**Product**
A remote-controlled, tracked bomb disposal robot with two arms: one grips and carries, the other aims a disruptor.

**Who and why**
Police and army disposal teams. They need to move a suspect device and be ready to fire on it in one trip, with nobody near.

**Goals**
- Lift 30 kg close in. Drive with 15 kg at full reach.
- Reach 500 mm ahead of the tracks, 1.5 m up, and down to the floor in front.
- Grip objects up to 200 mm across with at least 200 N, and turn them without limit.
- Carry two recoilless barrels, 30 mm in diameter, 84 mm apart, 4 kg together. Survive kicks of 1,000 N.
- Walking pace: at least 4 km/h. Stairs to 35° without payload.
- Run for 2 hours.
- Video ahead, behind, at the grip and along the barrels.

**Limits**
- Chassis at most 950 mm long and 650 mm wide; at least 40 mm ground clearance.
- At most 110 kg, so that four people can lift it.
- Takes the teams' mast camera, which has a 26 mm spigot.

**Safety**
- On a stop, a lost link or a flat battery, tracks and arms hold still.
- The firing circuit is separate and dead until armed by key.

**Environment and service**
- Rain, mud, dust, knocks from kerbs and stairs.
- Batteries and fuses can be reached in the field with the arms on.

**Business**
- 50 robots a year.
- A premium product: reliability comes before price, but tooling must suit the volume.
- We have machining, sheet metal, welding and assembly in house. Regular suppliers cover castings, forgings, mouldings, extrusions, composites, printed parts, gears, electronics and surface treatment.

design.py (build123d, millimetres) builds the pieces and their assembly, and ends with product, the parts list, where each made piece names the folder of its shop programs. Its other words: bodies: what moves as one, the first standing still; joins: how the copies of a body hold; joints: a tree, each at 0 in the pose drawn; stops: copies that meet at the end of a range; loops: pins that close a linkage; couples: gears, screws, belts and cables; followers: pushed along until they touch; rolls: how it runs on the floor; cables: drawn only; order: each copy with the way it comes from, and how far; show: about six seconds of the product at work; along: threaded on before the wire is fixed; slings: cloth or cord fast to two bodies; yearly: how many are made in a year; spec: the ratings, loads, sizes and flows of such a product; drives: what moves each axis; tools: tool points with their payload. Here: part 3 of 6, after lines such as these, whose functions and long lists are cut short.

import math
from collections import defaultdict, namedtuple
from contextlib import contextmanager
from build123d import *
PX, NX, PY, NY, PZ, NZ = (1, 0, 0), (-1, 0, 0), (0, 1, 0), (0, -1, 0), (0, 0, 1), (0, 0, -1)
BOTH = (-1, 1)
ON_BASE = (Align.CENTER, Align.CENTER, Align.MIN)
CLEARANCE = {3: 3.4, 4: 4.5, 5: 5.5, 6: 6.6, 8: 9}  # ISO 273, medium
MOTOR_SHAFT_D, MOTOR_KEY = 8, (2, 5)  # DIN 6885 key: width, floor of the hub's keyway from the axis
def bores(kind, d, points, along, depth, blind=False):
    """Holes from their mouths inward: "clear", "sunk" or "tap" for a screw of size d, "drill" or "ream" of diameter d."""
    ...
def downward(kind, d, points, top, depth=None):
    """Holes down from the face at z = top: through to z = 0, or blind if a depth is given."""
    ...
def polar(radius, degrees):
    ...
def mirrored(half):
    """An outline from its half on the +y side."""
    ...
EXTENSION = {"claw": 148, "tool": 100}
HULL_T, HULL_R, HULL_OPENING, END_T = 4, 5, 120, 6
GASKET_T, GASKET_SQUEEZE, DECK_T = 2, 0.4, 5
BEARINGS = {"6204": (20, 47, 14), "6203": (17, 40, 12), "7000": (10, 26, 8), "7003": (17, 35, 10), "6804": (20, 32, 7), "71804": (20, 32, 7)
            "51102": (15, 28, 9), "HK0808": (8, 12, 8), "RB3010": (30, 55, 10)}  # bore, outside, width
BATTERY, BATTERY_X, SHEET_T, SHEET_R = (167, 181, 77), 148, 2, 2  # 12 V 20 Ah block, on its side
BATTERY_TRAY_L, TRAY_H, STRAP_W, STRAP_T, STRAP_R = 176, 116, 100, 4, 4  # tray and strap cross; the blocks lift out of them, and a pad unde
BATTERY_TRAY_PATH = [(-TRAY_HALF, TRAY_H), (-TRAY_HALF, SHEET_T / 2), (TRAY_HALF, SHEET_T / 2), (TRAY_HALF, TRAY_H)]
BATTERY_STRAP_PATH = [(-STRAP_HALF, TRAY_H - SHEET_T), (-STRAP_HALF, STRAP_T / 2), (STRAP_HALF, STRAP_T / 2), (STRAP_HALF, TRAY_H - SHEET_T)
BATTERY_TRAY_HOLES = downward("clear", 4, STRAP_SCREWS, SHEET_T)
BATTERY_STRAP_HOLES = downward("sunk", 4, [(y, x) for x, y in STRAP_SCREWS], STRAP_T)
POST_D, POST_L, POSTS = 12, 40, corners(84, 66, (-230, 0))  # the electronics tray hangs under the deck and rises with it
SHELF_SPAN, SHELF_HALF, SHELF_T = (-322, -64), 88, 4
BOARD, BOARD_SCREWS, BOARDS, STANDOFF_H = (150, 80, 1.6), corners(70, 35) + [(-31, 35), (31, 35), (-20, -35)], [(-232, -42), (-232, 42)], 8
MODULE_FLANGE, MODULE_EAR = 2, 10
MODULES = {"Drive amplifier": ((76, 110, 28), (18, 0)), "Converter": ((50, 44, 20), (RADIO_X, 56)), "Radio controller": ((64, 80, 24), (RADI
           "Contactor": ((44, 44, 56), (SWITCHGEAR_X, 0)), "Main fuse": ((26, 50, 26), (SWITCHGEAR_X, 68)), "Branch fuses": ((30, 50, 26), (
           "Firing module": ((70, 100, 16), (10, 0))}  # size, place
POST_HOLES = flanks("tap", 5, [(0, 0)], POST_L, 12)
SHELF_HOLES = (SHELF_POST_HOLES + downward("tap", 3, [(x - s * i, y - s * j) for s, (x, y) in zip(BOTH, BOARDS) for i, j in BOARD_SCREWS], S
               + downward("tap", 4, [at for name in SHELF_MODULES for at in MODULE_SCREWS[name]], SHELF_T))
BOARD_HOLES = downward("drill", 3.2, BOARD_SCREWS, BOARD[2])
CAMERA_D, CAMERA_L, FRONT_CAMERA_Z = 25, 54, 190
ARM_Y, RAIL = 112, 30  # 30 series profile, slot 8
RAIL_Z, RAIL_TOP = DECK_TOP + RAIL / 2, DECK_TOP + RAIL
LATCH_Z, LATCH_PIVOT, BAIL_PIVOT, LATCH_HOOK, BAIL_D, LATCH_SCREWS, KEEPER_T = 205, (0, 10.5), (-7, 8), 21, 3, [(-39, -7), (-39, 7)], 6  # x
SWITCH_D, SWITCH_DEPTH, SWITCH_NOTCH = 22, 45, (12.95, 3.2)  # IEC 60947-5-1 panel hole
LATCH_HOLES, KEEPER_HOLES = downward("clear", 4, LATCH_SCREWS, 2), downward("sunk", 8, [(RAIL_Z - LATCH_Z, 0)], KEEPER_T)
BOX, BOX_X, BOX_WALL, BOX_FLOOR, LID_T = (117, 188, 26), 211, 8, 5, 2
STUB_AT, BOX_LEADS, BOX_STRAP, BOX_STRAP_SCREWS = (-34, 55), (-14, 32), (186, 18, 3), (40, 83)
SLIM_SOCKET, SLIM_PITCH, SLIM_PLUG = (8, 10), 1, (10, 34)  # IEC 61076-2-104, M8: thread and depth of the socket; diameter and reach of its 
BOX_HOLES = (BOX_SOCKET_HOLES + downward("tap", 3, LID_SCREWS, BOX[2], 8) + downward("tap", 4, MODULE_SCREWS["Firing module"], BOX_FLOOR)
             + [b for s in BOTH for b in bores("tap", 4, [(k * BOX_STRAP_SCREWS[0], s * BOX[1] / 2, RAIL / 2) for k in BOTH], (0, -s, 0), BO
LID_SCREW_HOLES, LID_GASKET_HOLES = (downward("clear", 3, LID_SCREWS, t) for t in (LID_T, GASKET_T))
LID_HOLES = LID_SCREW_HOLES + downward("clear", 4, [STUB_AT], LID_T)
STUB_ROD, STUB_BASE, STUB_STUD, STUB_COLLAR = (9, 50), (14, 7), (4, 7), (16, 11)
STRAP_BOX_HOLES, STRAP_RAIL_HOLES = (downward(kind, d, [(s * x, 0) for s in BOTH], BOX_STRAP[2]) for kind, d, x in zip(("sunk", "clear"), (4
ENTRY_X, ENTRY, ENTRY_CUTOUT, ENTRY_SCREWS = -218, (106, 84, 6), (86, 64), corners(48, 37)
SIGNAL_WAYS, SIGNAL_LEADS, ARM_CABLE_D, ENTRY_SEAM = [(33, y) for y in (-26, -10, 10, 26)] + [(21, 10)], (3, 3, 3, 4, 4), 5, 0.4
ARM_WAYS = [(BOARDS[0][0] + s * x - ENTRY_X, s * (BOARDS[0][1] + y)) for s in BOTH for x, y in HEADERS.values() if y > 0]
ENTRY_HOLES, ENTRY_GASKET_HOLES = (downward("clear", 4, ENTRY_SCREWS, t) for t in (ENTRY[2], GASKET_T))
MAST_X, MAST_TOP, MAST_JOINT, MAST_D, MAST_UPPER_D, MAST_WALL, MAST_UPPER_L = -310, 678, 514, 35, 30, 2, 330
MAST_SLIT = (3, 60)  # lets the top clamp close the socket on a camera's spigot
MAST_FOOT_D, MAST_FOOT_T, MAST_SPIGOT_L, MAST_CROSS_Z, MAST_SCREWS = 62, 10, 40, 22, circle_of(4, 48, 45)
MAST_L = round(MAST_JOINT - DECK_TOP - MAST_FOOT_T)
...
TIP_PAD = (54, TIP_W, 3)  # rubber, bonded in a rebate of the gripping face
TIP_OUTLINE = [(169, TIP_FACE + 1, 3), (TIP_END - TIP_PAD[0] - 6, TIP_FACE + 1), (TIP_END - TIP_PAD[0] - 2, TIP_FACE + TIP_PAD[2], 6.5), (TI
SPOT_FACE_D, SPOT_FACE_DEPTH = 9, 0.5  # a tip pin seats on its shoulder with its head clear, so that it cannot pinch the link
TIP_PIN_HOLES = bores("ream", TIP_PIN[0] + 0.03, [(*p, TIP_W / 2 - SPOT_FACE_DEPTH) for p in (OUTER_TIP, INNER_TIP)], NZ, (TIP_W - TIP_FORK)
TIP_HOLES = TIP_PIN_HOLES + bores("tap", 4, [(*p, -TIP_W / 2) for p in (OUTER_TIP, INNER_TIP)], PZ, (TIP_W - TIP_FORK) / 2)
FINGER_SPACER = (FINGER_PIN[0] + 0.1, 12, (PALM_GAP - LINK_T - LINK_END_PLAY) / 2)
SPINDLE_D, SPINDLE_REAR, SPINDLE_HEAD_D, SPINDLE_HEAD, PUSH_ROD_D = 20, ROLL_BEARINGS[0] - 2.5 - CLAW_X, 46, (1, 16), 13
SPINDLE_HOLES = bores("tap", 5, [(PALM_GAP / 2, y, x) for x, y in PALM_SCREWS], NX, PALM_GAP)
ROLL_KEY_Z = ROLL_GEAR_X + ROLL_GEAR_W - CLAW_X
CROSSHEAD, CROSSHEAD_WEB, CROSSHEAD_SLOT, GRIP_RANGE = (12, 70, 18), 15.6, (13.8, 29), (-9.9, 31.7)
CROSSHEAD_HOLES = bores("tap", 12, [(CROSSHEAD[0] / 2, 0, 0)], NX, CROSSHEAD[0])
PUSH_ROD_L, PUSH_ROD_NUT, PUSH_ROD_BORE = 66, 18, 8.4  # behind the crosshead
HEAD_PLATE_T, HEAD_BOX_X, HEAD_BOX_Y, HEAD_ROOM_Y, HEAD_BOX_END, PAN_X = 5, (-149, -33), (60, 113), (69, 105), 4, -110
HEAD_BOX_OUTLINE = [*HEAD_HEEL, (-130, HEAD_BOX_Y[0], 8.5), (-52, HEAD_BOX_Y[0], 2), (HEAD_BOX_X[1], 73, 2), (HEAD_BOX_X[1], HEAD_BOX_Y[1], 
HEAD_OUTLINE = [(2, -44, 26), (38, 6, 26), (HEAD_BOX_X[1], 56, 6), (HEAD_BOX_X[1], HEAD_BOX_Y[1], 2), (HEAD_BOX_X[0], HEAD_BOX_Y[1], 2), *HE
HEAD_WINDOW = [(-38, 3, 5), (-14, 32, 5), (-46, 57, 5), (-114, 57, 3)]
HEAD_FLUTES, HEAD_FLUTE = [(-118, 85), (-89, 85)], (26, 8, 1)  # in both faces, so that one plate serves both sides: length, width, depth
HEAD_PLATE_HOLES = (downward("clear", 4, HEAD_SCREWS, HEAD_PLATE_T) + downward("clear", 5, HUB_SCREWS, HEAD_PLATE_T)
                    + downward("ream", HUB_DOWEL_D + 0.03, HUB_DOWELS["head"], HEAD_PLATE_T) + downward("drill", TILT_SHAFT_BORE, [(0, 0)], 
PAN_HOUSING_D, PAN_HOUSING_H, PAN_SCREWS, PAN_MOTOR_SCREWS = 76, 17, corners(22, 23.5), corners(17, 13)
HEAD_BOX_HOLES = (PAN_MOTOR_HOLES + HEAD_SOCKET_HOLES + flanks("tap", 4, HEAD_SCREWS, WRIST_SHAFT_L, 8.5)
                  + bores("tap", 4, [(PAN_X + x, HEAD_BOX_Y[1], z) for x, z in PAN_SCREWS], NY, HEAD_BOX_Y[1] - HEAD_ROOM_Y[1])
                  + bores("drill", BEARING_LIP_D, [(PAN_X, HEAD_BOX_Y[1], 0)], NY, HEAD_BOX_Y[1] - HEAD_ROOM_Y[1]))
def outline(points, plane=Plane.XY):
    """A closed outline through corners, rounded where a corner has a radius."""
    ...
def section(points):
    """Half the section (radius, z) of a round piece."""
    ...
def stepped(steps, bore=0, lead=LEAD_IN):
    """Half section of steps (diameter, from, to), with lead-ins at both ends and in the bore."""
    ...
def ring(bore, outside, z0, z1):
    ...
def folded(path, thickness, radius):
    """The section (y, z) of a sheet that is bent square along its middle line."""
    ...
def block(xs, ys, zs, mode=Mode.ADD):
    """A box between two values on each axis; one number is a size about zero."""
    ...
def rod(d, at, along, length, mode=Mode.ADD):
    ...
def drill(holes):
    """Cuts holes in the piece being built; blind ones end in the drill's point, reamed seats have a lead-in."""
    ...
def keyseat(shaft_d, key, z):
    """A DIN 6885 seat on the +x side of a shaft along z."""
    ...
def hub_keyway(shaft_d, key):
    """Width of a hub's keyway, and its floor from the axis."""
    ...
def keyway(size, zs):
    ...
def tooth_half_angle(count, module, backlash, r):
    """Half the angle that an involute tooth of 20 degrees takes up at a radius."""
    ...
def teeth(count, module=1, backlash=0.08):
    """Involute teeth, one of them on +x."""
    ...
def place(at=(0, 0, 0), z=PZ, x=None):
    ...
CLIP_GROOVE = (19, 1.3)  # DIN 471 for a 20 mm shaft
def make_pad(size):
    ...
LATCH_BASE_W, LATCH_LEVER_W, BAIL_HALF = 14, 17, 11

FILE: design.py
def make_deck_latch():
    with BuildPart() as base:
        block((-44, 5), 24, (0, 2))
        extrude(outline([(-5, 0), (5, 0), (5, 14.5, 4), (-5, 14.5, 4)], Plane.XZ), LATCH_BASE_W / 2, both=True)
        rod(BAIL_D, (LATCH_PIVOT[0], -LATCH_LEVER_W / 2, LATCH_PIVOT[1]), PY, LATCH_LEVER_W)
        drill(LATCH_HOLES)
    return base.part


def make_latch_lever():
    with BuildPart() as lever:  # it lies on the base, with the bail's line past the pivot
        extrude(outline([(-12, 2, 3), (-4, 2, 3), (6, 6, 5), (6, 17, 6), (-32, 17, 1), (-32, 14)], Plane.XZ), LATCH_LEVER_W / 2, both=True)
        block((-32, 6), LATCH_BASE_W + 0.4, (0, 16), Mode.SUBTRACT)
        block((-2, 6), LATCH_BASE_W + 0.4, (0, 17), Mode.SUBTRACT)
        for x, z in (LATCH_PIVOT, BAIL_PIVOT):
            rod(BAIL_D + 0.1, (x, -BAIL_HALF, z), PY, 2 * BAIL_HALF, Mode.SUBTRACT)
    return lever.part


def make_latch_bail():
    (x, z), end, inside = BAIL_PIVOT, LATCH_HOOK + (BAIL_D + 0.1) / 2, LATCH_BASE_W / 2 + 0.2
    with BuildPart() as bail:
        with BuildLine(Plane.XY.offset(z)) as wire:
            FilletPolyline(*mirrored([(x, inside), (x, BAIL_HALF), (end, BAIL_HALF)]), radius=2)
        with BuildSketch(Plane((x, inside, z), z_dir=PY)):
            Circle(BAIL_D / 2)
        sweep(path=wire.wire())
    return bail.part


def make_latch_keeper():
    top = BAIL_PIVOT[1] + BAIL_D / 2 + 0.3
    with BuildPart() as keeper:
        block((LATCH_HOOK - 3, RAIL_Z - LATCH_Z + 12), 24, (0, KEEPER_T))
        extrude(outline([(LATCH_HOOK - 3, 0), (LATCH_HOOK, 0), (LATCH_HOOK, top), (LATCH_HOOK + 3, top), (LATCH_HOOK + 3, top + 2), (LATCH_HOOK - 3, top + 2, 3)], Plane.XZ), LATCH_BASE_W / 2, both=True)
        drill(KEEPER_HOLES)
    return keeper.part


def make_battery():
    with BuildPart() as battery:
        Box(*BATTERY, align=ON_BASE)
        fillet(battery.edges(), 3)
        for s in BOTH:  # terminals
            block((-BATTERY[0] / 2 - 6, 0), (s * 54, s * 66), (50, 62))
    return battery.part


def make_battery_tray():
    with BuildPart() as tray:
        extrude(folded(BATTERY_TRAY_PATH, SHEET_T, SHEET_R), BATTERY_TRAY_L / 2, both=True)
        drill(BATTERY_TRAY_HOLES)
    return tray.part


def make_battery_strap():
    with BuildPart() as strap:
        extrude(folded(BATTERY_STRAP_PATH, STRAP_T, STRAP_R), STRAP_W / 2, both=True)
        drill(BATTERY_STRAP_HOLES)
    return strap.part


POST_SECTION = stepped([(POST_D, -POST_L / 2, POST_L / 2)])


def make_tray_post():
    with BuildPart() as post:
        revolve(section(POST_SECTION), Axis.Z)
        drill(POST_HOLES)
    return post.part


def make_electronics_tray():
    with BuildPart() as tray:
        block(SHELF_SPAN, 2 * SHELF_HALF, (0, SHELF_T))
        fillet(tray.edges().filter_by(Axis.Z), 6)
        drill(SHELF_HOLES)
    return tray.part


def make_arm_board():
    with BuildPart() as board:
        Box(*BOARD, align=ON_BASE)
        drill(BOARD_HOLES)
    return board.part


STANDOFF_HOLES = bores("tap", 3, [(0, 0, STANDOFF_H)], NZ, 6)


def make_standoff():
    with BuildPart() as standoff:
        with BuildSketch():
            RegularPolygon(2.75, 6, major_radius=False)
        extrude(amount=STANDOFF_H)
        rod(3, (0, 0, 0), NZ, 5)
        drill(STANDOFF_HOLES)
    return standoff.part


def module_holes(name):
    return downward("clear", 4, [(0, s * (MODULES[name][0][1] + MODULE_EAR) / 2) for s in BOTH], MODULE_FLANGE)


def make_module(name):
    """A cased electrical unit with two screw ears."""
    length, width, height = MODULES[name][0]
    with BuildPart() as module:
        Box(length, width, height, align=ON_BASE)
        fillet(module.edges().filter_by(Axis.Z), 4)
        Box(length - 10, width + 2 * MODULE_EAR, MODULE_FLANGE, align=ON_BASE)
        drill(module_holes(name))
    return module.part


def make_stop_button():
    with BuildPart() as button:
        revolve(section([(0, -STOP_NECK), (STOP_D / 2, -STOP_NECK), (STOP_D / 2, 0), (11, 0), (11, 6), (7, 6), (7, 11), (15, 11), (15, 20, 5), (0, 20)]), Axis.Z)
    return button.part


def make_stop_button_nut():
    with BuildPart() as nut:
        with BuildSketch():
            RegularPolygon(9.5, 6, major_radius=False)
            Circle(STOP_D / 2, mode=Mode.SUBTRACT)
        extrude(amount=-4)
    return nut.part


def make_key_switch():
    with BuildPart() as head:  # lock and bezel as one, with the key drawn out
        revolve(section([(0, -SWITCH_DEPTH), (9, -SWITCH_DEPTH), (9, -20), (SWITCH_D / 2, -20), (SWITCH_D / 2, 0), (15, 0), (15, 7.5), (13.5, 9), (9.5, 9), (9.5, 10.5), (0, 10.5)]), Axis.Z)
        block((0, SWITCH_NOTCH[0] - 0.25), SWITCH_NOTCH[1] - 0.2, (-1.6, 0))
        block(8, 2, (4, 11), Mode.SUBTRACT)
    return head.part


def make_key_switch_nut():
    with BuildPart() as nut:
        with BuildSketch(Plane.XY.offset(-END_T)):
            Circle(14.3)
            Circle(SWITCH_D / 2, mode=Mode.SUBTRACT)
            with PolarLocations(14.6, 12):
                Circle(1.2, mode=Mode.SUBTRACT)
        extrude(amount=-5)
    return nut.part


def make_vent_plug():
    with BuildPart() as plug:
        extrude(key_socket(16, 0), 4)
        revolve(section(stepped([(12, -END_T, 4), (14, 4, 6)])), Axis.Z)
    return plug.part


def make_entry_gasket():
    with BuildPart() as gasket:
        with BuildSketch():
            RectangleRounded(*ENTRY[:2], 4)
            RectangleRounded(*ENTRY_CUTOUT, 4, mode=Mode.SUBTRACT)
        extrude(amount=GASKET_T)
        drill(ENTRY_GASKET_HOLES)
    return gasket.part

def make_cable_entry():
    with BuildPart() as entry:
        Box(*ENTRY, align=ON_BASE)
        fillet(entry.edges().filter_by(Axis.Z), 4)
        for y in {y for _, y in SIGNAL_WAYS}:  # the frame comes apart along each row of leads, so that no plug has to pass a hole; drawn as one piece
            block(ENTRY[0], (y - ENTRY_SEAM / 2, y + ENTRY_SEAM / 2), (ENTRY[2] / 2, ENTRY[2]), Mode.SUBTRACT)
        drill(ENTRY_HOLES + downward("drill", ARM_CABLE_D, ARM_WAYS, ENTRY[2]))  # each grommet closes on its lead
        for d, at in zip(SIGNAL_LEADS, SIGNAL_WAYS):
            drill(downward("drill", d, [at], ENTRY[2]))
    return entry.part


def make_deck_box():
    with BuildPart() as box:
        with BuildSketch():
            RectangleRounded(BOX[0], BOX[1], 4)
        extrude(amount=BOX[2])
        with BuildSketch(Plane.XY.offset(BOX_FLOOR)):
            RectangleRounded(BOX[0] - 2 * BOX_WALL, BOX[1] - 2 * BOX_WALL, 9)
        extrude(amount=BOX[2], mode=Mode.SUBTRACT)
        drill(BOX_HOLES)
    return box.part


def make_deck_box_lid():
    with BuildPart() as lid:
        with BuildSketch():
            RectangleRounded(BOX[0], BOX[1], 4)
        extrude(amount=LID_T)
        drill(LID_HOLES)
    return lid.part


def make_lid_gasket():
    with BuildPart() as gasket:
        with BuildSketch():
            RectangleRounded(BOX[0], BOX[1], 4)
            RectangleRounded(BOX[0] - 2 * BOX_WALL, BOX[1] - 2 * BOX_WALL, 9, mode=Mode.SUBTRACT)
        extrude(amount=GASKET_T)
        drill(LID_GASKET_HOLES)
    return gasket.part


def make_box_aerial_base():
    with BuildPart() as base:
        extrude(key_socket(STUB_BASE[0], 0), STUB_BASE[1])
        rod(STUB_STUD[0], (0, 0, 0), NZ, STUB_STUD[1])
    return base.part


def make_box_aerial():
    with BuildPart() as aerial:
        revolve(section([(0, STUB_BASE[1]), (STUB_COLLAR[0] / 2, STUB_BASE[1]), (STUB_COLLAR[0] / 2, STUB_COLLAR[1], 1.5), (STUB_ROD[0] / 2, STUB_COLLAR[1], 1),
                         (STUB_ROD[0] / 2 - 1, STUB_ROD[1], 1.5), (0, STUB_ROD[1])]), Axis.Z)
    return aerial.part


def make_box_strap():
    with BuildPart() as strap:
        with BuildSketch():
            RectangleRounded(*BOX_STRAP[:2], 4)
        extrude(amount=BOX_STRAP[2])
        drill(STRAP_BOX_HOLES + STRAP_RAIL_HOLES)
    return strap.part


# ======== Mast, aerials and cameras

MAST_FOOT_SECTION = stepped([(MAST_FOOT_D, 0, MAST_FOOT_T), (MAST_SPIGOT_D, MAST_FOOT_T, MAST_FOOT_T + MAST_SPIGOT_L)])


def make_mast_foot():
    with BuildPart() as foot:
        revolve(section(MAST_FOOT_SECTION), Axis.Z)
        drill(MAST_FOOT_HOLES)
    return foot.part


def make_mast_tube():
    with BuildPart() as tube:
        revolve(ring(MAST_D - 2 * MAST_WALL, MAST_D, 0, MAST_L), Axis.Z)
        drill(MAST_HOLES)
    return tube.part


def make_upper_mast_tube():
    with BuildPart() as tube:
        revolve(ring(MAST_UPPER_D - 2 * MAST_WALL, MAST_UPPER_D, 0, MAST_UPPER_L), Axis.Z)
        with BuildSketch(Plane.YZ), Locations((0, MAST_UPPER_L)):
            SlotOverall(2 * MAST_SLIT[1], MAST_SLIT[0], rotation=90)
        extrude(amount=MAST_UPPER_D, mode=Mode.SUBTRACT)
    return tube.part


def slit(xs, ys, zs):
    block(xs, ys, zs, Mode.SUBTRACT)


def pinch(radius, bore, height):
    """Lugs on +x, the bore, and the slit between the lugs."""
    block((0, radius + COLLAR_LUG), COLLAR_LUG_W, (0, height))
    rod(bore, (0, 0, 0), PZ, height, Mode.SUBTRACT)
    slit((0, radius + COLLAR_LUG), SLIT, (0, height))


def collar_outline(radius):
    with BuildSketch() as sketch:
        Circle(radius)
        Rectangle(radius + COLLAR_LUG, COLLAR_LUG_W, align=(Align.MIN, Align.CENTER))
        fillet(sketch.vertices().filter_by_position(Axis.X, 1, radius), 6.2)
    return sketch.sketch


def make_mast_clamp():
    with BuildPart() as clamp:
        extrude(collar_outline(MAST_D / 2 + COLLAR_WALL), COLLAR_H)
        pinch(MAST_D / 2 + COLLAR_WALL, MAST_UPPER_D, COLLAR_H)
        rod(MAST_D, (0, 0, COLLAR_H), NZ, COLLAR_H / 2, Mode.SUBTRACT)
        drill(MAST_CLAMP_HOLES)
    return clamp.part


def make_mast_top_clamp():
    with BuildPart() as clamp:
        extrude(collar_outline(MAST_UPPER_D / 2 + COLLAR_WALL), COLLAR_H)
        pinch(MAST_UPPER_D / 2 + COLLAR_WALL, MAST_UPPER_D, COLLAR_H)
        drill(TOP_CLAMP_HOLES)
    return clamp.part


def make_aerial_bracket():
    with BuildPart() as bracket:
        Cylinder(BRACKET_HALF, BRACKET_T, align=ON_BASE)
        for reach, turn in ((STUB_REACH, 0), (STOP_REACH, STOP_TURN)):
            extrude(outline(mirrored([(0, BRACKET_HALF - 1), (-reach - 16, 15, 14)]), Plane.XY.rotated((0, 0, turn))), BRACKET_T)
        pinch(BRACKET_HALF, MAST_D, BRACKET_T)
        drill(AERIAL_BRACKET_HOLES)
    return bracket.part


def make_camera_bracket():
    with BuildPart() as bracket:
        front, rear = WHIP_AT[1] - 15, REAR_CAMERA_AT[1] + 31
        extrude(outline([(-BRACKET_HALF, front, 16), (BRACKET_HALF, front, 16), (BRACKET_HALF, rear, 4), (-BRACKET_HALF, rear, 4)]), BRACKET_T)
        pinch(BRACKET_HALF, MAST_D, BRACKET_T)
        drill(CAMERA_BRACKET_HOLES)
    return bracket.part


def make_aerial(size, taper=0, stud=AERIAL_STUD):
    with BuildPart() as aerial:
        revolve(section([(0, -stud[1]), (stud[0] / 2, -stud[1]), (stud[0] / 2, 0), (size[0] / 2, 0), (size[0] / 2 - taper, size[1], size[0] / 6), (0, size[1])]), Axis.Z)
    return aerial.part


CAMERA_BOX_HOLES = CAMERA_BOX_SCREW_HOLES + CAMERA_SET_HOLES + bores("ream", CAMERA_D, [(CAMERA_BOX[0] / 2, 0, CAMERA_BOX[2] / 2)], NX, CAMERA_BOX[0])


def make_camera_housing():
    with BuildPart() as housing:
        Box(*CAMERA_BOX, align=ON_BASE)
        fillet(housing.edges().filter_by(Axis.Z), 3)
        drill(CAMERA_BOX_HOLES)
    return housing.part


def make_camera():
    with BuildPart() as camera:
        revolve(section([(0, -CAMERA_L), (CAMERA_D / 2 - 0.02, -CAMERA_L, 2), (CAMERA_D / 2 - 0.02, 0), (10, 0), (9, -2), (5, -2), (4, -1), (0, -1)]), Axis.Z)
    return camera.part


SOCKET_DEPTH, SOCKET_RISER = 12, 10  # behind the flange, to the ends of the solder cups; an extension that makes room for them


def make_panel_socket():
    with BuildPart() as socket:  # IEC 61076-2-113, M12
        with BuildSketch():
            RegularPolygon(8, 6, major_radius=False)
        extrude(amount=3)
        rod(12, (0, 0, -4), PZ, 15)
        rod(8, (0, 0, 0), NZ, SOCKET_DEPTH)
    return socket.part


def make_socket_extension():
    with BuildPart() as extension:
        extrude(key_socket(16, 0), SOCKET_RISER)
        rod(12, (0, 0, 0), NZ, PLATE_T)
        Hole(4.5)
        rod(12, (0, 0, SOCKET_RISER), NZ, 6, Mode.SUBTRACT)
    return extension.part


def make_socket_cap():
    with BuildPart() as cap:
        revolve(section([(6, 3), (7.5, 3), (7.5, 13, 1), (0, 13), (0, 11), (6, 11)]), Axis.Z)
    return cap.part


def make_blanking_plug():
    with BuildPart() as plug:
        revolve(section(stepped([(12, -4, 0), (15, 0, 1.5)])), Axis.Z)
        with BuildSketch(Plane.XY.offset(1.5)):
            RegularPolygon(2.5, 6, major_radius=False)
        extrude(amount=-3, mode=Mode.SUBTRACT)
    return plug.part


PLUG_OUTLET, PLUG_HOOD = (24, 0, 20), (15.4, 15.4, (11, 31))
PLUG_HOOD_HOLES = bores("tap", 3, [(0, -PLUG_HOOD[1] / 2, z) for z in (15, 27)], PY, 6.5, True)


def make_angled_plug():
    with BuildPart() as plug:
        revolve(section([(6, 4), (7.5, 4), (7.5, 27, 3), (0, 27), (0, 11), (6, 11)]), Axis.Z)
        rod(11, PLUG_OUTLET, NX, PLUG_OUTLET[0])
    return plug.part


def make_forearm_plug():
    body = make_angled_plug()
    with BuildPart() as plug:  # two screws close its hood
        block(*PLUG_HOOD)
        fillet(plug.edges().filter_by(Axis.Z), 4)
        add(body)
        drill(PLUG_HOOD_HOLES)
    return plug.part


def make_slim_socket():
    with BuildPart() as socket:
        extrude(key_socket(10, 0), 3)
        rod(SLIM_SOCKET[0], (0, 0, -6), PZ, 15)
        rod(6, (0, 0, 0), NZ, SLIM_SOCKET[1])
    return socket.part


def make_slim_plug():
    (d, reach), bore = SLIM_PLUG, SLIM_SOCKET[0]
    with BuildPart() as plug:
        revolve(section([(bore / 2, 4), (d / 2, 4), (d / 2, reach - 10), (3.2, reach), (0, reach), (0, 9), (bore / 2, 9)]), Axis.Z)
    return plug.part


def make_shaft_sleeve():
    half = WRIST_SHAFT_L / 2 + HEAD_PLATE_T
    with BuildPart() as sleeve:
        revolve(section(stepped([(TILT_SHAFT_BORE + 0.1, -half, half)], SHAFT_SLEEVE_BORE)), Axis.Z)
        slit((0, TILT_SHAFT_BORE), 0.4, 2 * half)
    return sleeve.part


CLIP_NECK, CLIP_H, WRIST_CLIP_H, FLOOR_CLIP_H, CLIP_W = 5.5, 6, 8, 13, {"boom": 22, "wrist": 17, "floor": 10}  # room for the cables, beside the screw


def make_cable_clip(d, width, high=CLIP_H):
    near, far = CLIP_NECK - 0.7, CLIP_NECK + width + 1.5
    with BuildPart() as clip:
        block((-5, CLIP_NECK), 10, (0, 3))
        extrude(outline([(near, 0), (far, 0), (far, high + 1.5, 2), (near, high + 1.5, 1)], Plane.XZ), 3.5, both=True)
        block((CLIP_NECK, CLIP_NECK + width), 10, (0, high), Mode.SUBTRACT)
        Hole(CLEARANCE[d] / 2)
    return clip.part


# ======== Shoulder and boom

def make_upright():
    with BuildPart() as upright:
        extrude(outline(UPRIGHT_FLANK + [(-p[0], *p[1:]) for p in reversed(UPRIGHT_FLANK)]), UPRIGHT_FOOT_T)
        block(2 * UPRIGHT_FOOT_HALF, (UPRIGHT_SOLE + RAIL - 2, 0), (UPRIGHT_T, UPRIGHT_FOOT_T), Mode.SUBTRACT)
        Cylinder(UPRIGHT_HALF, UPRIGHT_T, align=ON_BASE)
        with BuildSketch(Plane.XY.offset(UPRIGHT_T)), Locations((0, UPRIGHT_HALF)):  # open at the top, so that the arm lifts out with its pin
            SlotCenterToCenter(2 * UPRIGHT_HALF, SHOULDER_BUSH[0] + 0.04, rotation=90)
        extrude(amount=-PIN_RECESS, mode=Mode.SUBTRACT)
        drill(UPRIGHT_PIN_HOLES + UPRIGHT_FOOT_HOLES + UPRIGHT_SOLE_HOLES)
    return upright.part


PIN_SECTION = stepped([(PIN_D, -PIN_L / 2, PIN_L / 2)])


def make_shoulder_pin():
    with BuildPart() as pin:
        revolve(section(PIN_SECTION), Axis.Z)
        drill(PIN_HOLES)
    return pin.part


EYE_JOURNAL, LEVER_SEAT, FOOT_SEAT = EYE_PIN[0] - 0.02, (LEVER_PIN_D + 0.05, -SADDLE_W / 2, SADDLE_W / 2), (EYE_PIN[0] + 0.04, -FOOT_PIN_SEAT, 0)
LEVER_PIN_SECTION = stepped([(EYE_JOURNAL, LEVER_SEAT[1] - EYE_PIN_END, LEVER_SEAT[1]), LEVER_SEAT, (EYE_JOURNAL, LEVER_SEAT[2], LEVER_SEAT[2] + EYE_PIN_END)])
FOOT_PIN_SECTION = stepped([FOOT_SEAT, (EYE_JOURNAL, 0, EYE_PIN_END)])
FOOT_GROOVE = (EYE_PIN[1], EYE_PIN[1] + SMALL_GROOVE[1])
LEVER_GROOVES = {s: [s * (SADDLE_W / 2 + z) for z in FOOT_GROOVE] for s in BOTH}


def make_lever_pin():
    with BuildPart() as pin:
        revolve(section(LEVER_PIN_SECTION), Axis.Z)
        for span in LEVER_GROOVES.values():
            revolve(ring(SMALL_GROOVE[0], LEVER_PIN_D, *span), Axis.Z, mode=Mode.SUBTRACT)
    return pin.part


def make_foot_pin():
    with BuildPart() as pin:
        revolve(section(FOOT_PIN_SECTION), Axis.Z)
        revolve(ring(SMALL_GROOVE[0], LEVER_PIN_D, *FOOT_GROOVE), Axis.Z, mode=Mode.SUBTRACT)
    return pin.part


def make_saddle():
    with BuildPart() as saddle:
        extrude(outline(SADDLE_OUTLINE, Plane.XY.offset(-SADDLE_LEG)), SADDLE_LEG + SADDLE_T)
        block(100, RAIL + 0.4, (-SADDLE_LEG, 0), Mode.SUBTRACT)
        drill(SADDLE_HOLES)
    return saddle.part


def make_actuator_housing():
    with BuildPart() as housing:  # z along the rod from the foot pin, which lies along y
        with BuildSketch(Plane.XY.offset(ACTUATOR_BODY[0])), Locations((ACTUATOR_OFFSET / 2, 0)):
            RectangleRounded(ACTUATOR_OFFSET + ACTUATOR_W, ACTUATOR_W, 17)
        extrude(amount=ACTUATOR_BODY[1] - ACTUATOR_BODY[0])
        fillet(housing.edges().filter_by(Plane.XY), 4)
        rod(ACTUATOR_COLLAR_D, (0, 0, ACTUATOR_NECK), NZ, 30)
        extrude(outline([(-10, -10, 9), (10, -10, 9), (10, ACTUATOR_BODY[0]), (-10, ACTUATOR_BODY[0])], Plane.XZ), EYE_W / 2, both=True)
        rod(EYE_PIN[0] + 0.1, (0, -EYE_W, 0), PY, 2 * EYE_W, Mode.SUBTRACT)
        rod(ACTUATOR_ROD_D + 0.1, (0, 0, 50), PZ, ACTUATOR_NECK, Mode.SUBTRACT)
    return housing.part


def make_actuator_tube():
    with BuildPart() as tube:
        revolve(ring(ACTUATOR_ROD_D + 0.1, ACTUATOR_TUBE_D, ACTUATOR_NECK, ACTUATOR_CAP[0]), Axis.Z)
    return tube.part


def make_actuator_cap():
    with BuildPart() as cap:
        revolve(section(stepped([(ACTUATOR_COLLAR_D, *ACTUATOR_CAP)], ACTUATOR_ROD_D + 0.1, 1)), Axis.Z)
    return cap.part


def make_actuator_rod():
    with BuildPart() as ram:
        rod(ACTUATOR_ROD_D, (0, 0, -12), NZ, 192)
    return ram.part


def make_actuator_eye():
    with BuildPart() as eye:
        extrude(outline([(-10, -12), (10, -12), (10, 10, 9), (-10, 10, 9)], Plane.XZ), EYE_W / 2, both=True)
        rod(EYE_PIN[0] + 0.1, (0, -EYE_W, 0), PY, 2 * EYE_W, Mode.SUBTRACT)
    return eye.part


def make_boom_tube():
    with BuildPart() as tube:
        with BuildSketch(Plane.YZ.offset(BOOM_SPAN[0])):
            RectangleRounded(BOOM, BOOM, BOOM_WALL)
            Rectangle(BOOM - 2 * BOOM_WALL, BOOM - 2 * BOOM_WALL, mode=Mode.SUBTRACT)
        extrude(amount=BOOM_SPAN[1] - BOOM_SPAN[0])
        drill(BOOM_HOLES)
    return tube.part


def make_root_plate():
    with BuildPart() as plate:
        extrude(outline(ROOT_OUTLINE), PLATE_T)
        drill(ROOT_HOLES)
    return plate.part


def make_lever_web():
    with BuildPart() as web:
        block((0, WEB_L), BOOM, (0, PLATE_T))
    return web.part


def make_pivot_block():
    with BuildPart() as pivot:
        extrude(outline(PIVOT_OUTLINE), BOOM / 2, both=True)
        drill(PIVOT_HOLES)
    return pivot.part


def make_bearing_plate():
    with BuildPart() as plate:
        block((BEARING_PLATE_X, BOOM_SPAN[0]), BEARING_PLATE_SPAN, BOOM)
        rod(BEARINGS["7000"][1], (BOOM_SPAN[0], 0, 0), NX, 2 * BEARINGS["7000"][2], Mode.SUBTRACT)
        rod(THRUST_RELIEF, (BOOM_SPAN[0], 0, 0), NX, BEARING_PLATE_T, Mode.SUBTRACT)
        drill(BEARING_PLATE_HOLES)
    return plate.part


def make_bearing_retainer():
    with BuildPart() as retainer:
        with BuildSketch():
            RectangleRounded(RETAINER, RETAINER, 3)
            Circle(THRUST_RELIEF / 2, mode=Mode.SUBTRACT)
        extrude(amount=RETAINER_T)
        drill(RETAINER_HOLES)
    return retainer.part


Gear = namedtuple("Gear", "teeth width boss length bore keyway")
GEARS = {"Telescope pinion": Gear(PINION_TEETH, GEAR_W, 14, GEAR_W + GEAR_BOSS, MOTOR_SHAFT_D + 0.03, MOTOR_KEY),
         "Telescope gear": Gear(SCREW_GEAR_TEETH, GEAR_W, 16, SCREW_BEARING_X - GEAR_X, SCREW_JOURNAL, SCREW_KEY),
         "Roll gear": Gear(ROLL_TEETH, ROLL_GEAR_W, 26, ROLL_BEARINGS[1] - ROLL_GEAR_X, SPINDLE_D, hub_keyway(SPINDLE_D, ROLL_KEY))}


def spur_gear(size):
    with BuildPart() as gear:
        extrude(teeth(size.teeth), size.width)
        Cylinder(size.boss / 2, size.length, align=ON_BASE)
        Hole(size.bore / 2)
        chamfer(gear.edges().filter_by(GeomType.CIRCLE).filter_by(lambda e: abs(e.radius - size.bore / 2) < 1e-6 and e.is_closed), 0.3)
        keyway(size.keyway, (0, size.length))
    return gear.part


def make_telescope_pinion():
    return spur_gear(GEARS["Telescope pinion"])


def make_telescope_gear():
    return spur_gear(GEARS["Telescope gear"])


NEEDLE_JOURNAL, GEAR_SHANK_D, PINION_SHANK_D, PINION_X = NEEDLE[0] - 0.01, 11, 14, BULKHEAD_SPAN[0] + 3
GEAR_END = [(ROLL_PINION_TEETH + 2, ROLL_GEAR_X, ROLL_GEAR_X + ROLL_GEAR_W), (GEAR_SHANK_D, ROLL_GEAR_X + ROLL_GEAR_W, ROLL_BLOCK_X - 0.3), (NEEDLE_JOURNAL, ROLL_BLOCK_X - 0.3, ROLL_BLOCK_X + NEEDLE[2])]
PINION_STEPS = [(PINION_SHANK_D, PINION_X, ROLL_GEAR_X), *GEAR_END]
IDLER_STEPS = [(NEEDLE_JOURNAL, BULKHEAD_SPAN[1] - NEEDLE[2], BULKHEAD_SPAN[1] + 0.3), (GEAR_SHANK_D, BULKHEAD_SPAN[1] + 0.3, ROLL_GEAR_X), *GEAR_END]
PINION_HOLES, PINION_KEYWAY = bores("ream", MOTOR_SHAFT_D + 0.03, [(0, 0, PINION_X)], PZ, ROLL_MOTOR.shaft, True), (PINION_X, PINION_X + ROLL_MOTOR.key)


def gear_shaft(steps):
    """Teeth cut on their own shaft."""
    extrude(Pos(0, 0, ROLL_GEAR_X) * teeth(ROLL_PINION_TEETH), ROLL_GEAR_W, dir=PZ)
    revolve(section(stepped([(min(d, PINION_SHANK_D - 1) if start == ROLL_GEAR_X else d, start, end) for d, start, end in steps])), Axis.Z)


def make_roll_pinion():
    with BuildPart() as pinion:
        gear_shaft(PINION_STEPS)
        drill(PINION_HOLES)
        keyway(MOTOR_KEY, PINION_KEYWAY)
    return pinion.part


def make_roll_idler():
    with BuildPart() as idler:
        gear_shaft(IDLER_STEPS)
    return idler.part


def make_roll_gear():
    return spur_gear(GEARS["Roll gear"])


def motor_holes(size):
    return bores("tap", 3, [(x, y, 0) for x, y in size.screws], NZ, 9, True)


def make_gearmotor(size):
    steps, z = [], -size.length
    for d, length in size.cans:
        steps.append((d, z, z + length))
        z += length
    with BuildPart() as motor:
        revolve(section(stepped([*steps, (size.d, z, 0), (size.pilot - 0.04, 0, 2)])), Axis.Z)
        rod(size.shaft_d + 0.06, (0, 0, 2), NZ, 18, Mode.SUBTRACT)
        drill(motor_holes(size))
    return motor.part


def make_motor_shaft(length, key, d=MOTOR_SHAFT_D, hub=MOTOR_KEY):
    with BuildPart() as shaft:
        revolve(section(stepped([(d, -15.9, length)])), Axis.Z)
        if key:
            block((0, hub[1] - 0.2), hub[0], (length - key, length - 1))
    return shaft.part


def make_lead_screw():
    with BuildPart() as screw:
        revolve(section(stepped([(SCREW_JOURNAL, GEAR_X - LOCK_NUT[1], BOOM_SPAN[0]), (14, BOOM_SPAN[0], INNER_HOME), (SCREW_D, INNER_HOME, SCREW_END)])), Axis.Z)
        extrude(keyseat(SCREW_JOURNAL, SCREW_SEAT, SCREW_SEAT_X), SCREW_JOURNAL, mode=Mode.SUBTRACT)
    return screw.part


SCREW_SEAT, SCREW_SEAT_X = (3, 3, 8, 1.8), GEAR_X + 6  # DIN 6885


def make_lock_nut():
    with BuildPart() as nut:
        revolve(ring(SCREW_JOURNAL, LOCK_NUT[0], 0, LOCK_NUT[1]), Axis.Z)
        with PolarLocations(LOCK_NUT[0] / 2, 4):
            Box(4, 3, LOCK_NUT[1], align=ON_BASE, mode=Mode.SUBTRACT)
    return nut.part


def make_lead_nut():
    with BuildPart() as nut:
        rod(LEAD_NUT_D - 0.1, (0, 0, 0), PX, PISTON_L)
        rod(SCREW_D + 0.1, (0, 0, 0), PX, PISTON_L, Mode.SUBTRACT)
        drill([hole._replace(depth=PISTON_PIN[1] + 0.4) for hole in PISTON_HOLES])
    return nut.part


def make_inner_tube():
    with BuildPart() as tube:
        with BuildSketch(Plane.YZ):
            Circle(INNER_D / 2)
            Circle(INNER_D / 2 - INNER_WALL, mode=Mode.SUBTRACT)
        extrude(amount=INNER_L)
        drill(INNER_HOLES + NUT_SEAT_HOLES)
    return tube.part


def make_slide_piston():
    with BuildPart() as piston:
        with BuildSketch(Plane.YZ):
            RectangleRounded(SLIDE_BLOCK, SLIDE_BLOCK, 3)
            Circle(INNER_D / 2 + 0.03, mode=Mode.SUBTRACT)
        extrude(amount=PISTON_L)
        drill(PISTON_HOLES)
    return piston.part


STOP_SLEEVE_SECTION = stepped([(STOP_SLEEVE_D, 0, STOP_SLEEVE_L)], INNER_D - 0.1)


def make_stop_sleeve():
    with BuildPart() as sleeve:
        revolve(section(STOP_SLEEVE_SECTION), Axis.Z)
    return sleeve.part


def make_nose_bush():
    with BuildPart() as bush:
        with BuildSketch(Plane.YZ.offset(BOOM_SPAN[1])):
            RectangleRounded(BOOM, BOOM, BOOM_WALL)
        extrude(amount=NOSE_FLANGE)
        with BuildSketch(Plane.YZ.offset(BOOM_SPAN[1])):
            RectangleRounded(SLIDE_BLOCK, SLIDE_BLOCK, 1)
        extrude(amount=-NOSE_L)
        rod(INNER_D + 0.15, (BOOM_SPAN[1] - NOSE_L, 0, 0), PX, NOSE_L + NOSE_FLANGE, Mode.SUBTRACT)
        drill(NOSE_HOLES)
    return bush.part


def carrier_line(arm):
    """The cable chain's middle line, from its anchor on the boom round the loop to the wrist cover."""
    radius, loop_x, tow = CARRIERS[arm]
    low = BOOM / 2 + CARRIER_H / 2
    end = Vector(WRIST_HOME + EXTENSION[arm] + WRIST_REAR - tow, WRIST_Y + WRIST_TOP + (CARRIER_TAB - CARRIER_H / 2 if tow else CARRIER_H / 2))
    centre, knee = Vector(loop_x, low + radius), end - Vector(24, 0)
    reach = knee - centre
    leave = centre + Vector(polar(radius, math.degrees(math.atan2(reach.Y, reach.X) + math.acos(radius / reach.length))))
    with BuildLine() as line:
        Line((CHAIN_ANCHOR_X - 11, low), (loop_x, low))
        ThreePointArc((loop_x, low), centre - Vector(radius, 0), leave)
        FilletPolyline(leave, knee, end, radius=radius)
    return line.wire()


def make_cable_chain(arm):
    line = carrier_line(arm)
    links, width = round(line.length / CARRIER_LINK), CARRIER_W[arm]
    with BuildPart() as chain:
        with BuildSketch(Plane(line @ 0, x_dir=PZ, z_dir=line % 0)):
            Rectangle(width, CARRIER_H)
            Rectangle(width - 6, CARRIER_H - 2 * CARRIER_TAB, mode=Mode.SUBTRACT)
        sweep(path=line)
        with Locations(*(place(line @ (k / links), PZ, line % (k / links)) * Pos(0, s * CARRIER_H / 2, 0) for k in range(1, links) for s in BOTH)):
            Box(7, 3 * CARRIER_TAB, width - 7, mode=Mode.SUBTRACT)  # windows between the cross bars
        for end, foot, tow in ((line @ 0, BOOM / 2, 0), (line @ 1, WRIST_Y + WRIST_TOP, CARRIERS[arm][2])):  # end brackets
            block((end.X - 1, end.X + tow + 17), (foot, foot + CARRIER_TAB), 10 if tow else width)
            rod(CLEARANCE[3], (end.X + tow + 11, foot, 0), PY, CARRIER_TAB, Mode.SUBTRACT)
    return chain.part

# ======== Wrist drive

def make_cheek():
    with BuildPart() as cheek:
        extrude(outline(CHEEK_OUTLINE), PLATE_T)
        drill(CHEEK_HOLES)
    return cheek.part


def make_tube_block():
    with BuildPart() as holder:
        block(TUBE_BLOCK_SPAN, (-WRIST_Y - TUBE_BLOCK_H / 2, -WRIST_Y + TUBE_BLOCK_H / 2), WRIST_W)
        drill(TUBE_BLOCK_HOLES)
    return holder.part


def make_gear_case():
    with BuildPart() as case:
        extrude(outline(CASE_OUTLINE), WRIST_W / 2, both=True)
        Hole(CASE_ROOM / 2)
        drill(CASE_HOLES)
    return case.part


def make_wrist_motor_plate():
    with BuildPart() as plate:
        block((MOTOR_PLATE_X, CASE_SPAN[0]), (MOTOR_PLATE_LOW, CASE_TOP), WRIST_W)
        rod(BEARINGS["7003"][1] - 0.03, (CASE_SPAN[0], WORM_Y, 0), PX, MOTOR_SPIGOT)
        with BuildSketch(Plane.YZ.offset(CASE_SPAN[0])), Locations((WORM_Y, 0)):  # room for the heads of the motor's screws
            Rectangle(WRIST_W, SPIGOT_GAP)
            Rectangle(SPIGOT_GAP, WRIST_W)
        extrude(amount=MOTOR_SPIGOT, mode=Mode.SUBTRACT)
        drill(MOTOR_PLATE_HOLES)
    return plate.part


def make_worm_cap():
    with BuildPart() as cap:
        block((CASE_SPAN[1], CASE_SPAN[1] + CAP_T), (MOTOR_PLATE_LOW, CASE_TOP), COVER_W)
        rod(THRUST_RELIEF + 2, (CASE_SPAN[1], WORM_Y, 0), PX, 1, Mode.SUBTRACT)
        drill(CAP_HOLES)
    return cap.part


WORM_JOURNALS = (WORM_SPAN[0] + BEARINGS["7003"][2], WORM_SPAN[1] - BEARINGS["7003"][2])  # their inner ends


def make_worm():
    slope, root, rise, journal = math.tan(math.radians(20)), WORM_D / 2 - WORM_DEDENDUM, WORM_DEDENDUM + WORM_MODULE + 0.3, BEARINGS["7003"][0] + 0.01
    floor = WORM_LEAD / 4 - WORM_DEDENDUM * slope
    with BuildPart() as worm:
        revolve(section(stepped([(journal, WORM_SPAN[0], WORM_JOURNALS[0]), (WORM_NECK, WORM_JOURNALS[0], -WORM_HALF), (WORM_D + 2 * WORM_MODULE, -WORM_HALF, WORM_HALF),
                                 (WORM_NECK, WORM_HALF, WORM_JOURNALS[1]), (journal, WORM_JOURNALS[1], WORM_SPAN[1])])), Axis.Z)
        groove = section([(root, -floor), (root + rise, -floor - rise * slope), (root + rise, floor + rise * slope), (root, floor)])
        turn = sweep(groove, Edge.make_helix(WORM_LEAD, WORM_LEAD, root), is_frenet=True, mode=Mode.PRIVATE)
        for k in range(-3, 3):
            add(Pos(0, 0, k * WORM_LEAD) * turn, mode=Mode.SUBTRACT)
        drill(bores("ream", WRIST_MOTOR.shaft_d + 0.05, [(0, 0, WORM_SPAN[0])], PZ, WORM_SOCKET, True))
        keyway(WRIST_MOTOR.keyway, (WORM_SPAN[0], WORM_SPAN[0] + WORM_SOCKET))
    return worm.part


WHEEL_BORE, SLIP_BORE, WHEEL_SET_Z, GAP_SWING = WRIST_SHAFT_D - 0.03, WRIST_SHAFT_D + 0.05, -15, WORM_Y + 22
WHEEL_STEPS = [(WHEEL_HUB[0], -WHEEL_HUB[1] / 2, -WHEEL_W / 2), (WHEEL_OD, -WHEEL_W / 2, WHEEL_W / 2), (WHEEL_HUB[0], WHEEL_W / 2, WHEEL_HUB[1] / 2)]
WHEEL_HOLES = bores("tap", 5, [(0, WHEEL_HUB[0] / 2, WHEEL_SET_Z)], NY, 6)
MAGNET_PLACE = place((HOME_MAGNET[1] + 0.2 - WHEEL_HUB[0] / 2, 0, HOME_AT[2]), NX)


def toothed_wheel(steps, bore):
    radii = (WHEEL_R - WORM_DEDENDUM, WHEEL_R * math.cos(math.radians(20)), WHEEL_R + WORM_MODULE / 4, WHEEL_R + WORM_DEDENDUM)
    flanks_of_gap = [[polar(r, s * (180 / WHEEL_TEETH - tooth_half_angle(WHEEL_TEETH, WORM_MODULE, WORM_BACKLASH, r))) for r in radii] for s in BOTH]
    with BuildPart() as gap:  # the flanks wrap round the worm; drawn as arcs at the lead angle
        with BuildSketch():
            with BuildLine():
                for s, (root, *involute) in zip(BOTH, flanks_of_gap):
                    Polyline((root[0], 0), root, involute[0])
                    ThreePointArc(*involute)
                    Polyline(involute[-1], (WHEEL_OD / 2 + 1, involute[-1][1] + s / 2), (WHEEL_OD / 2 + 1, 0))
            make_face()
        revolve(axis=Axis((GAP_SWING, 0, 0), PY))
    cutter = gap.part.rotate(Axis((GAP_SWING, 0, 0), PY), 180)
    with BuildPart() as wheel:
        revolve(section(stepped(steps, bore)), Axis.Z)
        Torus(WORM_Y, WORM_D / 2 - WORM_MODULE, mode=Mode.SUBTRACT)  # throat
        add([Rot(0, 0, (k + 0.5) * 360 / WHEEL_TEETH) * Rot(-WORM_HELIX, 0, 0) * cutter for k in range(WHEEL_TEETH)], mode=Mode.SUBTRACT)
    return wheel.part


def make_worm_wheel():
    blank = toothed_wheel(WHEEL_STEPS, WHEEL_BORE)
    with BuildPart() as wheel:
        add(blank)
        keyway(hub_keyway(WRIST_SHAFT_D, WRIST_KEY), WHEEL_HUB[1])
        rod(HOME_MAGNET[0] + 0.1, MAGNET_PLACE.position, NX, 2 * HOME_MAGNET[1], Mode.SUBTRACT)
        drill(WHEEL_HOLES)
    return wheel.part


def make_tilt_wheel():
    blank = toothed_wheel(WHEEL_STEPS[:2], SLIP_BORE)
    with BuildPart() as wheel:
        add(blank)
        with Locations((0, 0, SLIP_RING_Z)):
            Cylinder(SLIP_RING[0] / 2, SLIP_RING[1] + 0.2, mode=Mode.SUBTRACT)
    return wheel.part


def make_tolerance_ring():
    groove, width, strip = SLIP_RING
    with BuildPart() as band:  # its waves are drawn solid, and pressed to the groove
        Cylinder(WHEEL_BORE / 2 + strip, width)
        with PolarLocations(groove / 2 + 0.02 - 2, 20, 9):
            Cylinder(2, width - 4)
        Hole(WHEEL_BORE / 2)
        slit((0, groove), 1, width)
    return band.part


HOME_COLLAR_SECTION = stepped([(WHEEL_HUB[0], WHEEL_W / 2, WHEEL_HUB[1] / 2)], SLIP_BORE)
HOME_COLLAR_HOLES = (bores("tap", 5, [(0, WHEEL_HUB[0] / 2, HOME_AT[2])], NY, 6)
                     + bores("drill", HOME_MAGNET[0] + 0.1, [(-WHEEL_HUB[0] / 2, 0, HOME_AT[2])], PX, HOME_MAGNET[1] + 0.2, True))


def make_home_collar():
    with BuildPart() as collar:  # it keeps the tilt's home on the shaft when the wheel has slipped
        revolve(section(HOME_COLLAR_SECTION), Axis.Z)
        drill(HOME_COLLAR_HOLES)
    return collar.part


def make_home_magnet():
    with BuildPart() as magnet:
        Cylinder(HOME_MAGNET[0] / 2, HOME_MAGNET[1], align=ON_BASE)
    return magnet.part


def make_home_switch():
    with BuildPart() as switch:
        revolve(section(stepped([(HOME_SWITCH[0], -HOME_SWITCH[1], 0)], lead=0.3)), Axis.Z)
    return switch.part


def make_drag_ring():
    with BuildPart() as o_ring:
        Torus(sum(DRAG_RING) / 2, DRAG_RING[1] / 2)
    return o_ring.part


WRIST_SHAFT_SECTION = stepped([(WRIST_SHAFT_D, -WRIST_SHAFT_L / 2, WRIST_SHAFT_L / 2)])


def make_wrist_shaft():
    with BuildPart() as shaft:
        revolve(section(WRIST_SHAFT_SECTION), Axis.Z)
        extrude(keyseat(WRIST_SHAFT_D, WRIST_KEY, 0), WRIST_SHAFT_D, mode=Mode.SUBTRACT)
        drill(WRIST_SHAFT_HOLES)
    return shaft.part


def make_tilt_shaft():
    with BuildPart() as shaft:
        revolve(section(WRIST_SHAFT_SECTION), Axis.Z)
        drill(TILT_SHAFT_HOLES)
    return shaft.part


def bush_section(size, press=0):
    bore, outside, length, flange, thick = size
    return stepped([(outside + press, thick - length, 0), (flange, 0, thick)], bore, 0.3)


WRIST_BUSH_SECTION = bush_section(WRIST_BUSH, 0.08)


def make_wrist_bush():
    with BuildPart() as bush:
        revolve(section(WRIST_BUSH_SECTION), Axis.Z)
    return bush.part


def make_shoulder_bush():
    with BuildPart() as bush:
        revolve(section(bush_section(SHOULDER_BUSH, 0.03)), Axis.Z)
    return bush.part


def make_wrist_cover():
    with BuildPart() as cover:
        extrude(folded(COVER_PATH, SHEET_T, SHEET_R), COVER_W / 2, both=True)
        drill(COVER_HOLES)
    return cover.part


# ======== Forearm and claw

def make_forearm_tube():
    with BuildPart() as tube:
        with BuildSketch(Plane.YZ.offset(FOREARM_SPAN[0])), Locations((FOREARM_MID, 0)):
            RectangleRounded(FOREARM_H, FOREARM_W, FOREARM_WALL)
            Rectangle(FOREARM_H - 2 * FOREARM_WALL, FOREARM_W - 2 * FOREARM_WALL, mode=Mode.SUBTRACT)
        extrude(amount=FOREARM_SPAN[1] - FOREARM_SPAN[0])
        drill(FOREARM_HOLES)
    return tube.part


BOSS_SECTION = stepped([(BOSS_D, 0, BOSS_H)])


def make_socket_boss():
    with BuildPart() as boss:
        revolve(section(BOSS_SECTION), Axis.Z)
        drill(BOSS_HOLES)
    return boss.part


def make_lead_sleeve():
    with BuildPart() as sleeve:
        revolve(ring(*LEAD_SLEEVE), Axis.Z)
    return sleeve.part


def make_way_sleeve():
    with BuildPart() as sleeve:
        revolve(ring(*WAY_SLEEVE), Axis.Z)
    return sleeve.part


def forearm_core(x):
    """The section of a block that slides into the forearm tube."""
    with BuildSketch(Plane.YZ.offset(x)) as core, Locations((CORE_MID, 0)):
        RectangleRounded(CORE_H, CORE_W, 1)
    return core.sketch


def make_hub_block():
    with BuildPart() as hub:
        block((FOREARM_SPAN[0], HUB_BLOCK_END), (CORE_MID - CORE_H / 2, CORE_MID + CORE_H / 2), CORE_W)
        chamfer(hub.edges().filter_by(Axis.Z).group_by(Axis.X)[-1], 1)
        rod(HUB_BLOCK_ROOM[0], (HUB_BLOCK_END, ROLL_Y, 0), NX, HUB_BLOCK_ROOM[1], Mode.SUBTRACT)
        drill(HUB_BLOCK_HOLES)
    return hub.part


def make_motor_cradle():
    with BuildPart() as cradle:
        extrude(forearm_core(CRADLE_SPAN[0]), CRADLE_SPAN[1] - CRADLE_SPAN[0])
        for y, motor in ((ROLL_MOTOR_Y, ROLL_MOTOR), (ROLL_Y, GRIP_MOTOR)):
            rod(motor.d + 0.1, (CRADLE_SPAN[0], y, 0), PX, motor.length, Mode.SUBTRACT)
        drill(CRADLE_HOLES)
    return cradle.part


def make_motor_bulkhead():
    with BuildPart() as bulkhead:
        extrude(forearm_core(BULKHEAD_SPAN[0]), BULKHEAD_SPAN[1] - BULKHEAD_SPAN[0])
        rod(BEARINGS["6804"][1] + 0.01, (BULKHEAD_SPAN[1], ROLL_Y, 0), NX, BEARINGS["6804"][2] + BEARING_FLOAT, Mode.SUBTRACT)
        rod(BEARING_LIP_D, (BULKHEAD_SPAN[1], ROLL_Y, 0), NX, BULKHEAD_SPAN[1] - GRIP_THRUST_X, Mode.SUBTRACT)
        drill(BULKHEAD_HOLES)
    return bulkhead.part


def make_roll_block():
    with BuildPart() as holder:
        extrude(forearm_core(ROLL_BLOCK_X), FOREARM_SPAN[1] - ROLL_BLOCK_X)
        rod(BEARINGS["6804"][1], (FOREARM_SPAN[1], ROLL_Y, 0), NX, BEARINGS["6804"][2] + BEARING_FLOAT, Mode.SUBTRACT)
        rod(BEARING_LIP_D, (FOREARM_SPAN[1], ROLL_Y, 0), NX, FOREARM_SPAN[1] - ROLL_BLOCK_X, Mode.SUBTRACT)
        drill(ROLL_BLOCK_HOLES)
    return holder.part


def make_forearm_end_cover():
    with BuildPart() as cover:
        with BuildSketch():
            with Locations((FOREARM_MID, 0)):
                RectangleRounded(FOREARM_H, FOREARM_W, FOREARM_WALL)
            with Locations((ROLL_Y, 0)):
                Circle(BEARING_LIP_D / 2 - 1, mode=Mode.SUBTRACT)
        extrude(amount=END_COVER_T)
        drill(END_COVER_HOLES)
    return cover.part


ROLL_SPINDLE_SECTION = stepped([(BEARINGS["51102"][0] + 0.01, SPINDLE_REAR, ROLL_BEARINGS[0] - CLAW_X), (SPINDLE_D - 0.02, ROLL_BEARINGS[0] - CLAW_X, ROLL_BEARINGS[1] - CLAW_X),
                                (SPINDLE_D + 0.01, ROLL_BEARINGS[1] - CLAW_X, -END_COVER_T), (SPINDLE_SHOULDER_D, -END_COVER_T, SPINDLE_HEAD[0]), (SPINDLE_HEAD_D, *SPINDLE_HEAD)], lead=0.3)
SPINDLE_BORE = bores("ream", PUSH_ROD_D, [(0, 0, SPINDLE_REAR)], PZ, SPINDLE_HEAD[1] - SPINDLE_REAR)
ROLL_CLIP_Z = ROLL_GEAR_X - CLAW_X
BEARING_CLIP_Z = ROLL_BEARINGS[0] + BEARINGS["6804"][2] + BEARING_FLOAT - CLAW_X  # the rear bearing lies between this circlip and the thrust bearing's shaft washer, and slides into the bulkhead
ROLL_GROOVES = [(ROLL_CLIP_Z - CLIP_GROOVE[1], ROLL_CLIP_Z), (BEARING_CLIP_Z, BEARING_CLIP_Z + CLIP_GROOVE[1])]


def make_roll_spindle():
    with BuildPart() as spindle:
        revolve(section(ROLL_SPINDLE_SECTION), Axis.Z)
        for span in ROLL_GROOVES:
            revolve(ring(CLIP_GROOVE[0], SPINDLE_D + 2, *span), Axis.Z, mode=Mode.SUBTRACT)
        for s in BOTH:  # flats for the palm plates
            block((s * PALM_GAP / 2, s * SPINDLE_HEAD_D), SPINDLE_HEAD_D, (SPINDLE_HEAD[0] - 0.5, SPINDLE_HEAD[1]), Mode.SUBTRACT)
        extrude(keyseat(SPINDLE_D, ROLL_KEY, ROLL_KEY_Z), SPINDLE_D, mode=Mode.SUBTRACT)
        drill(SPINDLE_BORE + SPINDLE_HOLES)
    return spindle.part


PUSH_ROD_SECTION = stepped([(PUSH_ROD_D - 0.06, -PUSH_ROD_L, 0), (12, 0, CROSSHEAD[0])])
PUSH_ROD_RELIEF = (10.6, 2)
PUSH_ROD_HOLES = (bores("drill", PUSH_ROD_BORE, [(0, 0, CROSSHEAD[0])], NZ, CROSSHEAD[0] + PUSH_ROD_L - PUSH_ROD_NUT, True)
                  + bores("tap", 8, [(0, 0, -PUSH_ROD_L)], PZ, PUSH_ROD_NUT))


def make_push_rod():
    with BuildPart() as push_rod:
        revolve(section(PUSH_ROD_SECTION), Axis.Z)
        revolve(ring(PUSH_ROD_RELIEF[0], PUSH_ROD_D, 0, PUSH_ROD_RELIEF[1]), Axis.Z, mode=Mode.SUBTRACT)
        drill(PUSH_ROD_HOLES)
    return push_rod.part


def make_crosshead():
    with BuildPart() as crosshead:
        Box(*CROSSHEAD)
        fillet(crosshead.edges().filter_by(Axis.Z), 4)
        with BuildSketch(), Locations(*((0, s * sum(CROSSHEAD_SLOT) / 2) for s in BOTH)):
            SlotCenterToCenter(CROSSHEAD_SLOT[1] - CROSSHEAD_SLOT[0], CRANK_DOWEL[0] + 0.1, rotation=90)
        extrude(amount=CROSSHEAD[2], both=True, mode=Mode.SUBTRACT)
        for s in BOTH:  # forks for the inner links
            block(CROSSHEAD[0], (s * CROSSHEAD_WEB / 2, s * CROSSHEAD[1]), TIP_FORK, Mode.SUBTRACT)
        drill(CROSSHEAD_HOLES)
    return crosshead.part


def make_palm_plate():
    with BuildPart() as palm:
        extrude(outline(PALM_OUTLINE), PLATE_T)
        with BuildSketch():
            for (x0, y0), (x1, y1) in PALM_SLOTS:
                for s in BOTH:
                    SlotCenterPoint(((x0 + x1) / 2, s * (y0 + y1) / 2), (x1, s * y1), 7)
        extrude(amount=PLATE_T, mode=Mode.SUBTRACT)
        drill(PALM_HOLES)
    return palm.part


def make_outer_link():
    with BuildPart() as link:
        extrude(outline(OUTER_OUTLINE), LINK_T)
        drill(OUTER_HOLES)
    return link.part


def make_inner_link():
    with BuildPart() as link:
        extrude(outline(INNER_OUTLINE), LINK_T)
        with BuildSketch():
            SlotCenterPoint(*INNER_WINDOW)
        extrude(amount=LINK_T, mode=Mode.SUBTRACT)
        drill(INNER_LINK_HOLES)
    return link.part


FINGER_SPACER_SECTION = stepped([(FINGER_SPACER[1], 0, FINGER_SPACER[2])], lead=0.3)
FINGER_SPACER_HOLES = downward("drill", FINGER_SPACER[0], [(0, 0)], FINGER_SPACER[2])


def make_finger_spacer():
    with BuildPart() as spacer:
        revolve(section(FINGER_SPACER_SECTION), Axis.Z)
        drill(FINGER_SPACER_HOLES)
    return spacer.part


def make_tip_pad():
    return make_pad(TIP_PAD)


def make_fingertip():
    with BuildPart() as tip:
        extrude(outline(TIP_OUTLINE), TIP_W / 2, both=True)
        block((0, TIP_FORK_END), (0, 100), TIP_FORK, Mode.SUBTRACT)
        for hole in TIP_PIN_HOLES:
            rod(SPOT_FACE_D, hole.at, PZ, SPOT_FACE_DEPTH, Mode.SUBTRACT)
        drill(TIP_HOLES)
    return tip.part


# ======== Tool head

def head_flutes(z):
    with BuildSketch(Plane.XY.offset(z)) as flutes, Locations(*HEAD_FLUTES):
        SlotOverall(*HEAD_FLUTE[:2], rotation=90)
    return flutes.sketch


def make_head_plate():
    with BuildPart() as plate:
        extrude(outline(HEAD_OUTLINE), HEAD_PLATE_T)
        extrude(outline(HEAD_WINDOW), HEAD_PLATE_T, mode=Mode.SUBTRACT)
        for z in (0, HEAD_PLATE_T):
            extrude(head_flutes(z), HEAD_FLUTE[2], both=True, mode=Mode.SUBTRACT)
        drill(HEAD_PLATE_HOLES)
    return plate.part


def make_head_box():
    with BuildPart() as box:
        extrude(outline(HEAD_BOX_OUTLINE), WRIST_SHAFT_L / 2, both=True)
        with BuildSketch(), Locations((sum(HEAD_BOX_X) / 2, sum(HEAD_ROOM_Y) / 2)):
            RectangleRounded(HEAD_BOX_X[1] - HEAD_BOX_X[0] - 2 * HEAD_BOX_END, HEAD_ROOM_Y[1] - HEAD_ROOM_Y[0], 8.5)
        extrude(amount=WRIST_SHAFT_L / 2, both=True, mode=Mode.SUBTRACT)
        drill(HEAD_BOX_HOLES)
    return box.part


PAN_MOTOR_THREADS = bores("tap", 4, [(x, y, 0) for x, y in PAN_MOTOR_SCREWS], NZ, 10, True)


def make_pan_gearmotor():
    with BuildPart() as motor:
        block((-26, 30), 40, (-35, 0))
        fillet(motor.edges().filter_by(Axis.Z), 5)
        rod(28, (30, 0, -18), PX, 39)
        rod(MOTOR_SHAFT_D + 0.06, (0, 0, 0), NZ, 16, Mode.SUBTRACT)
        drill(PAN_MOTOR_THREADS)
    return motor.part
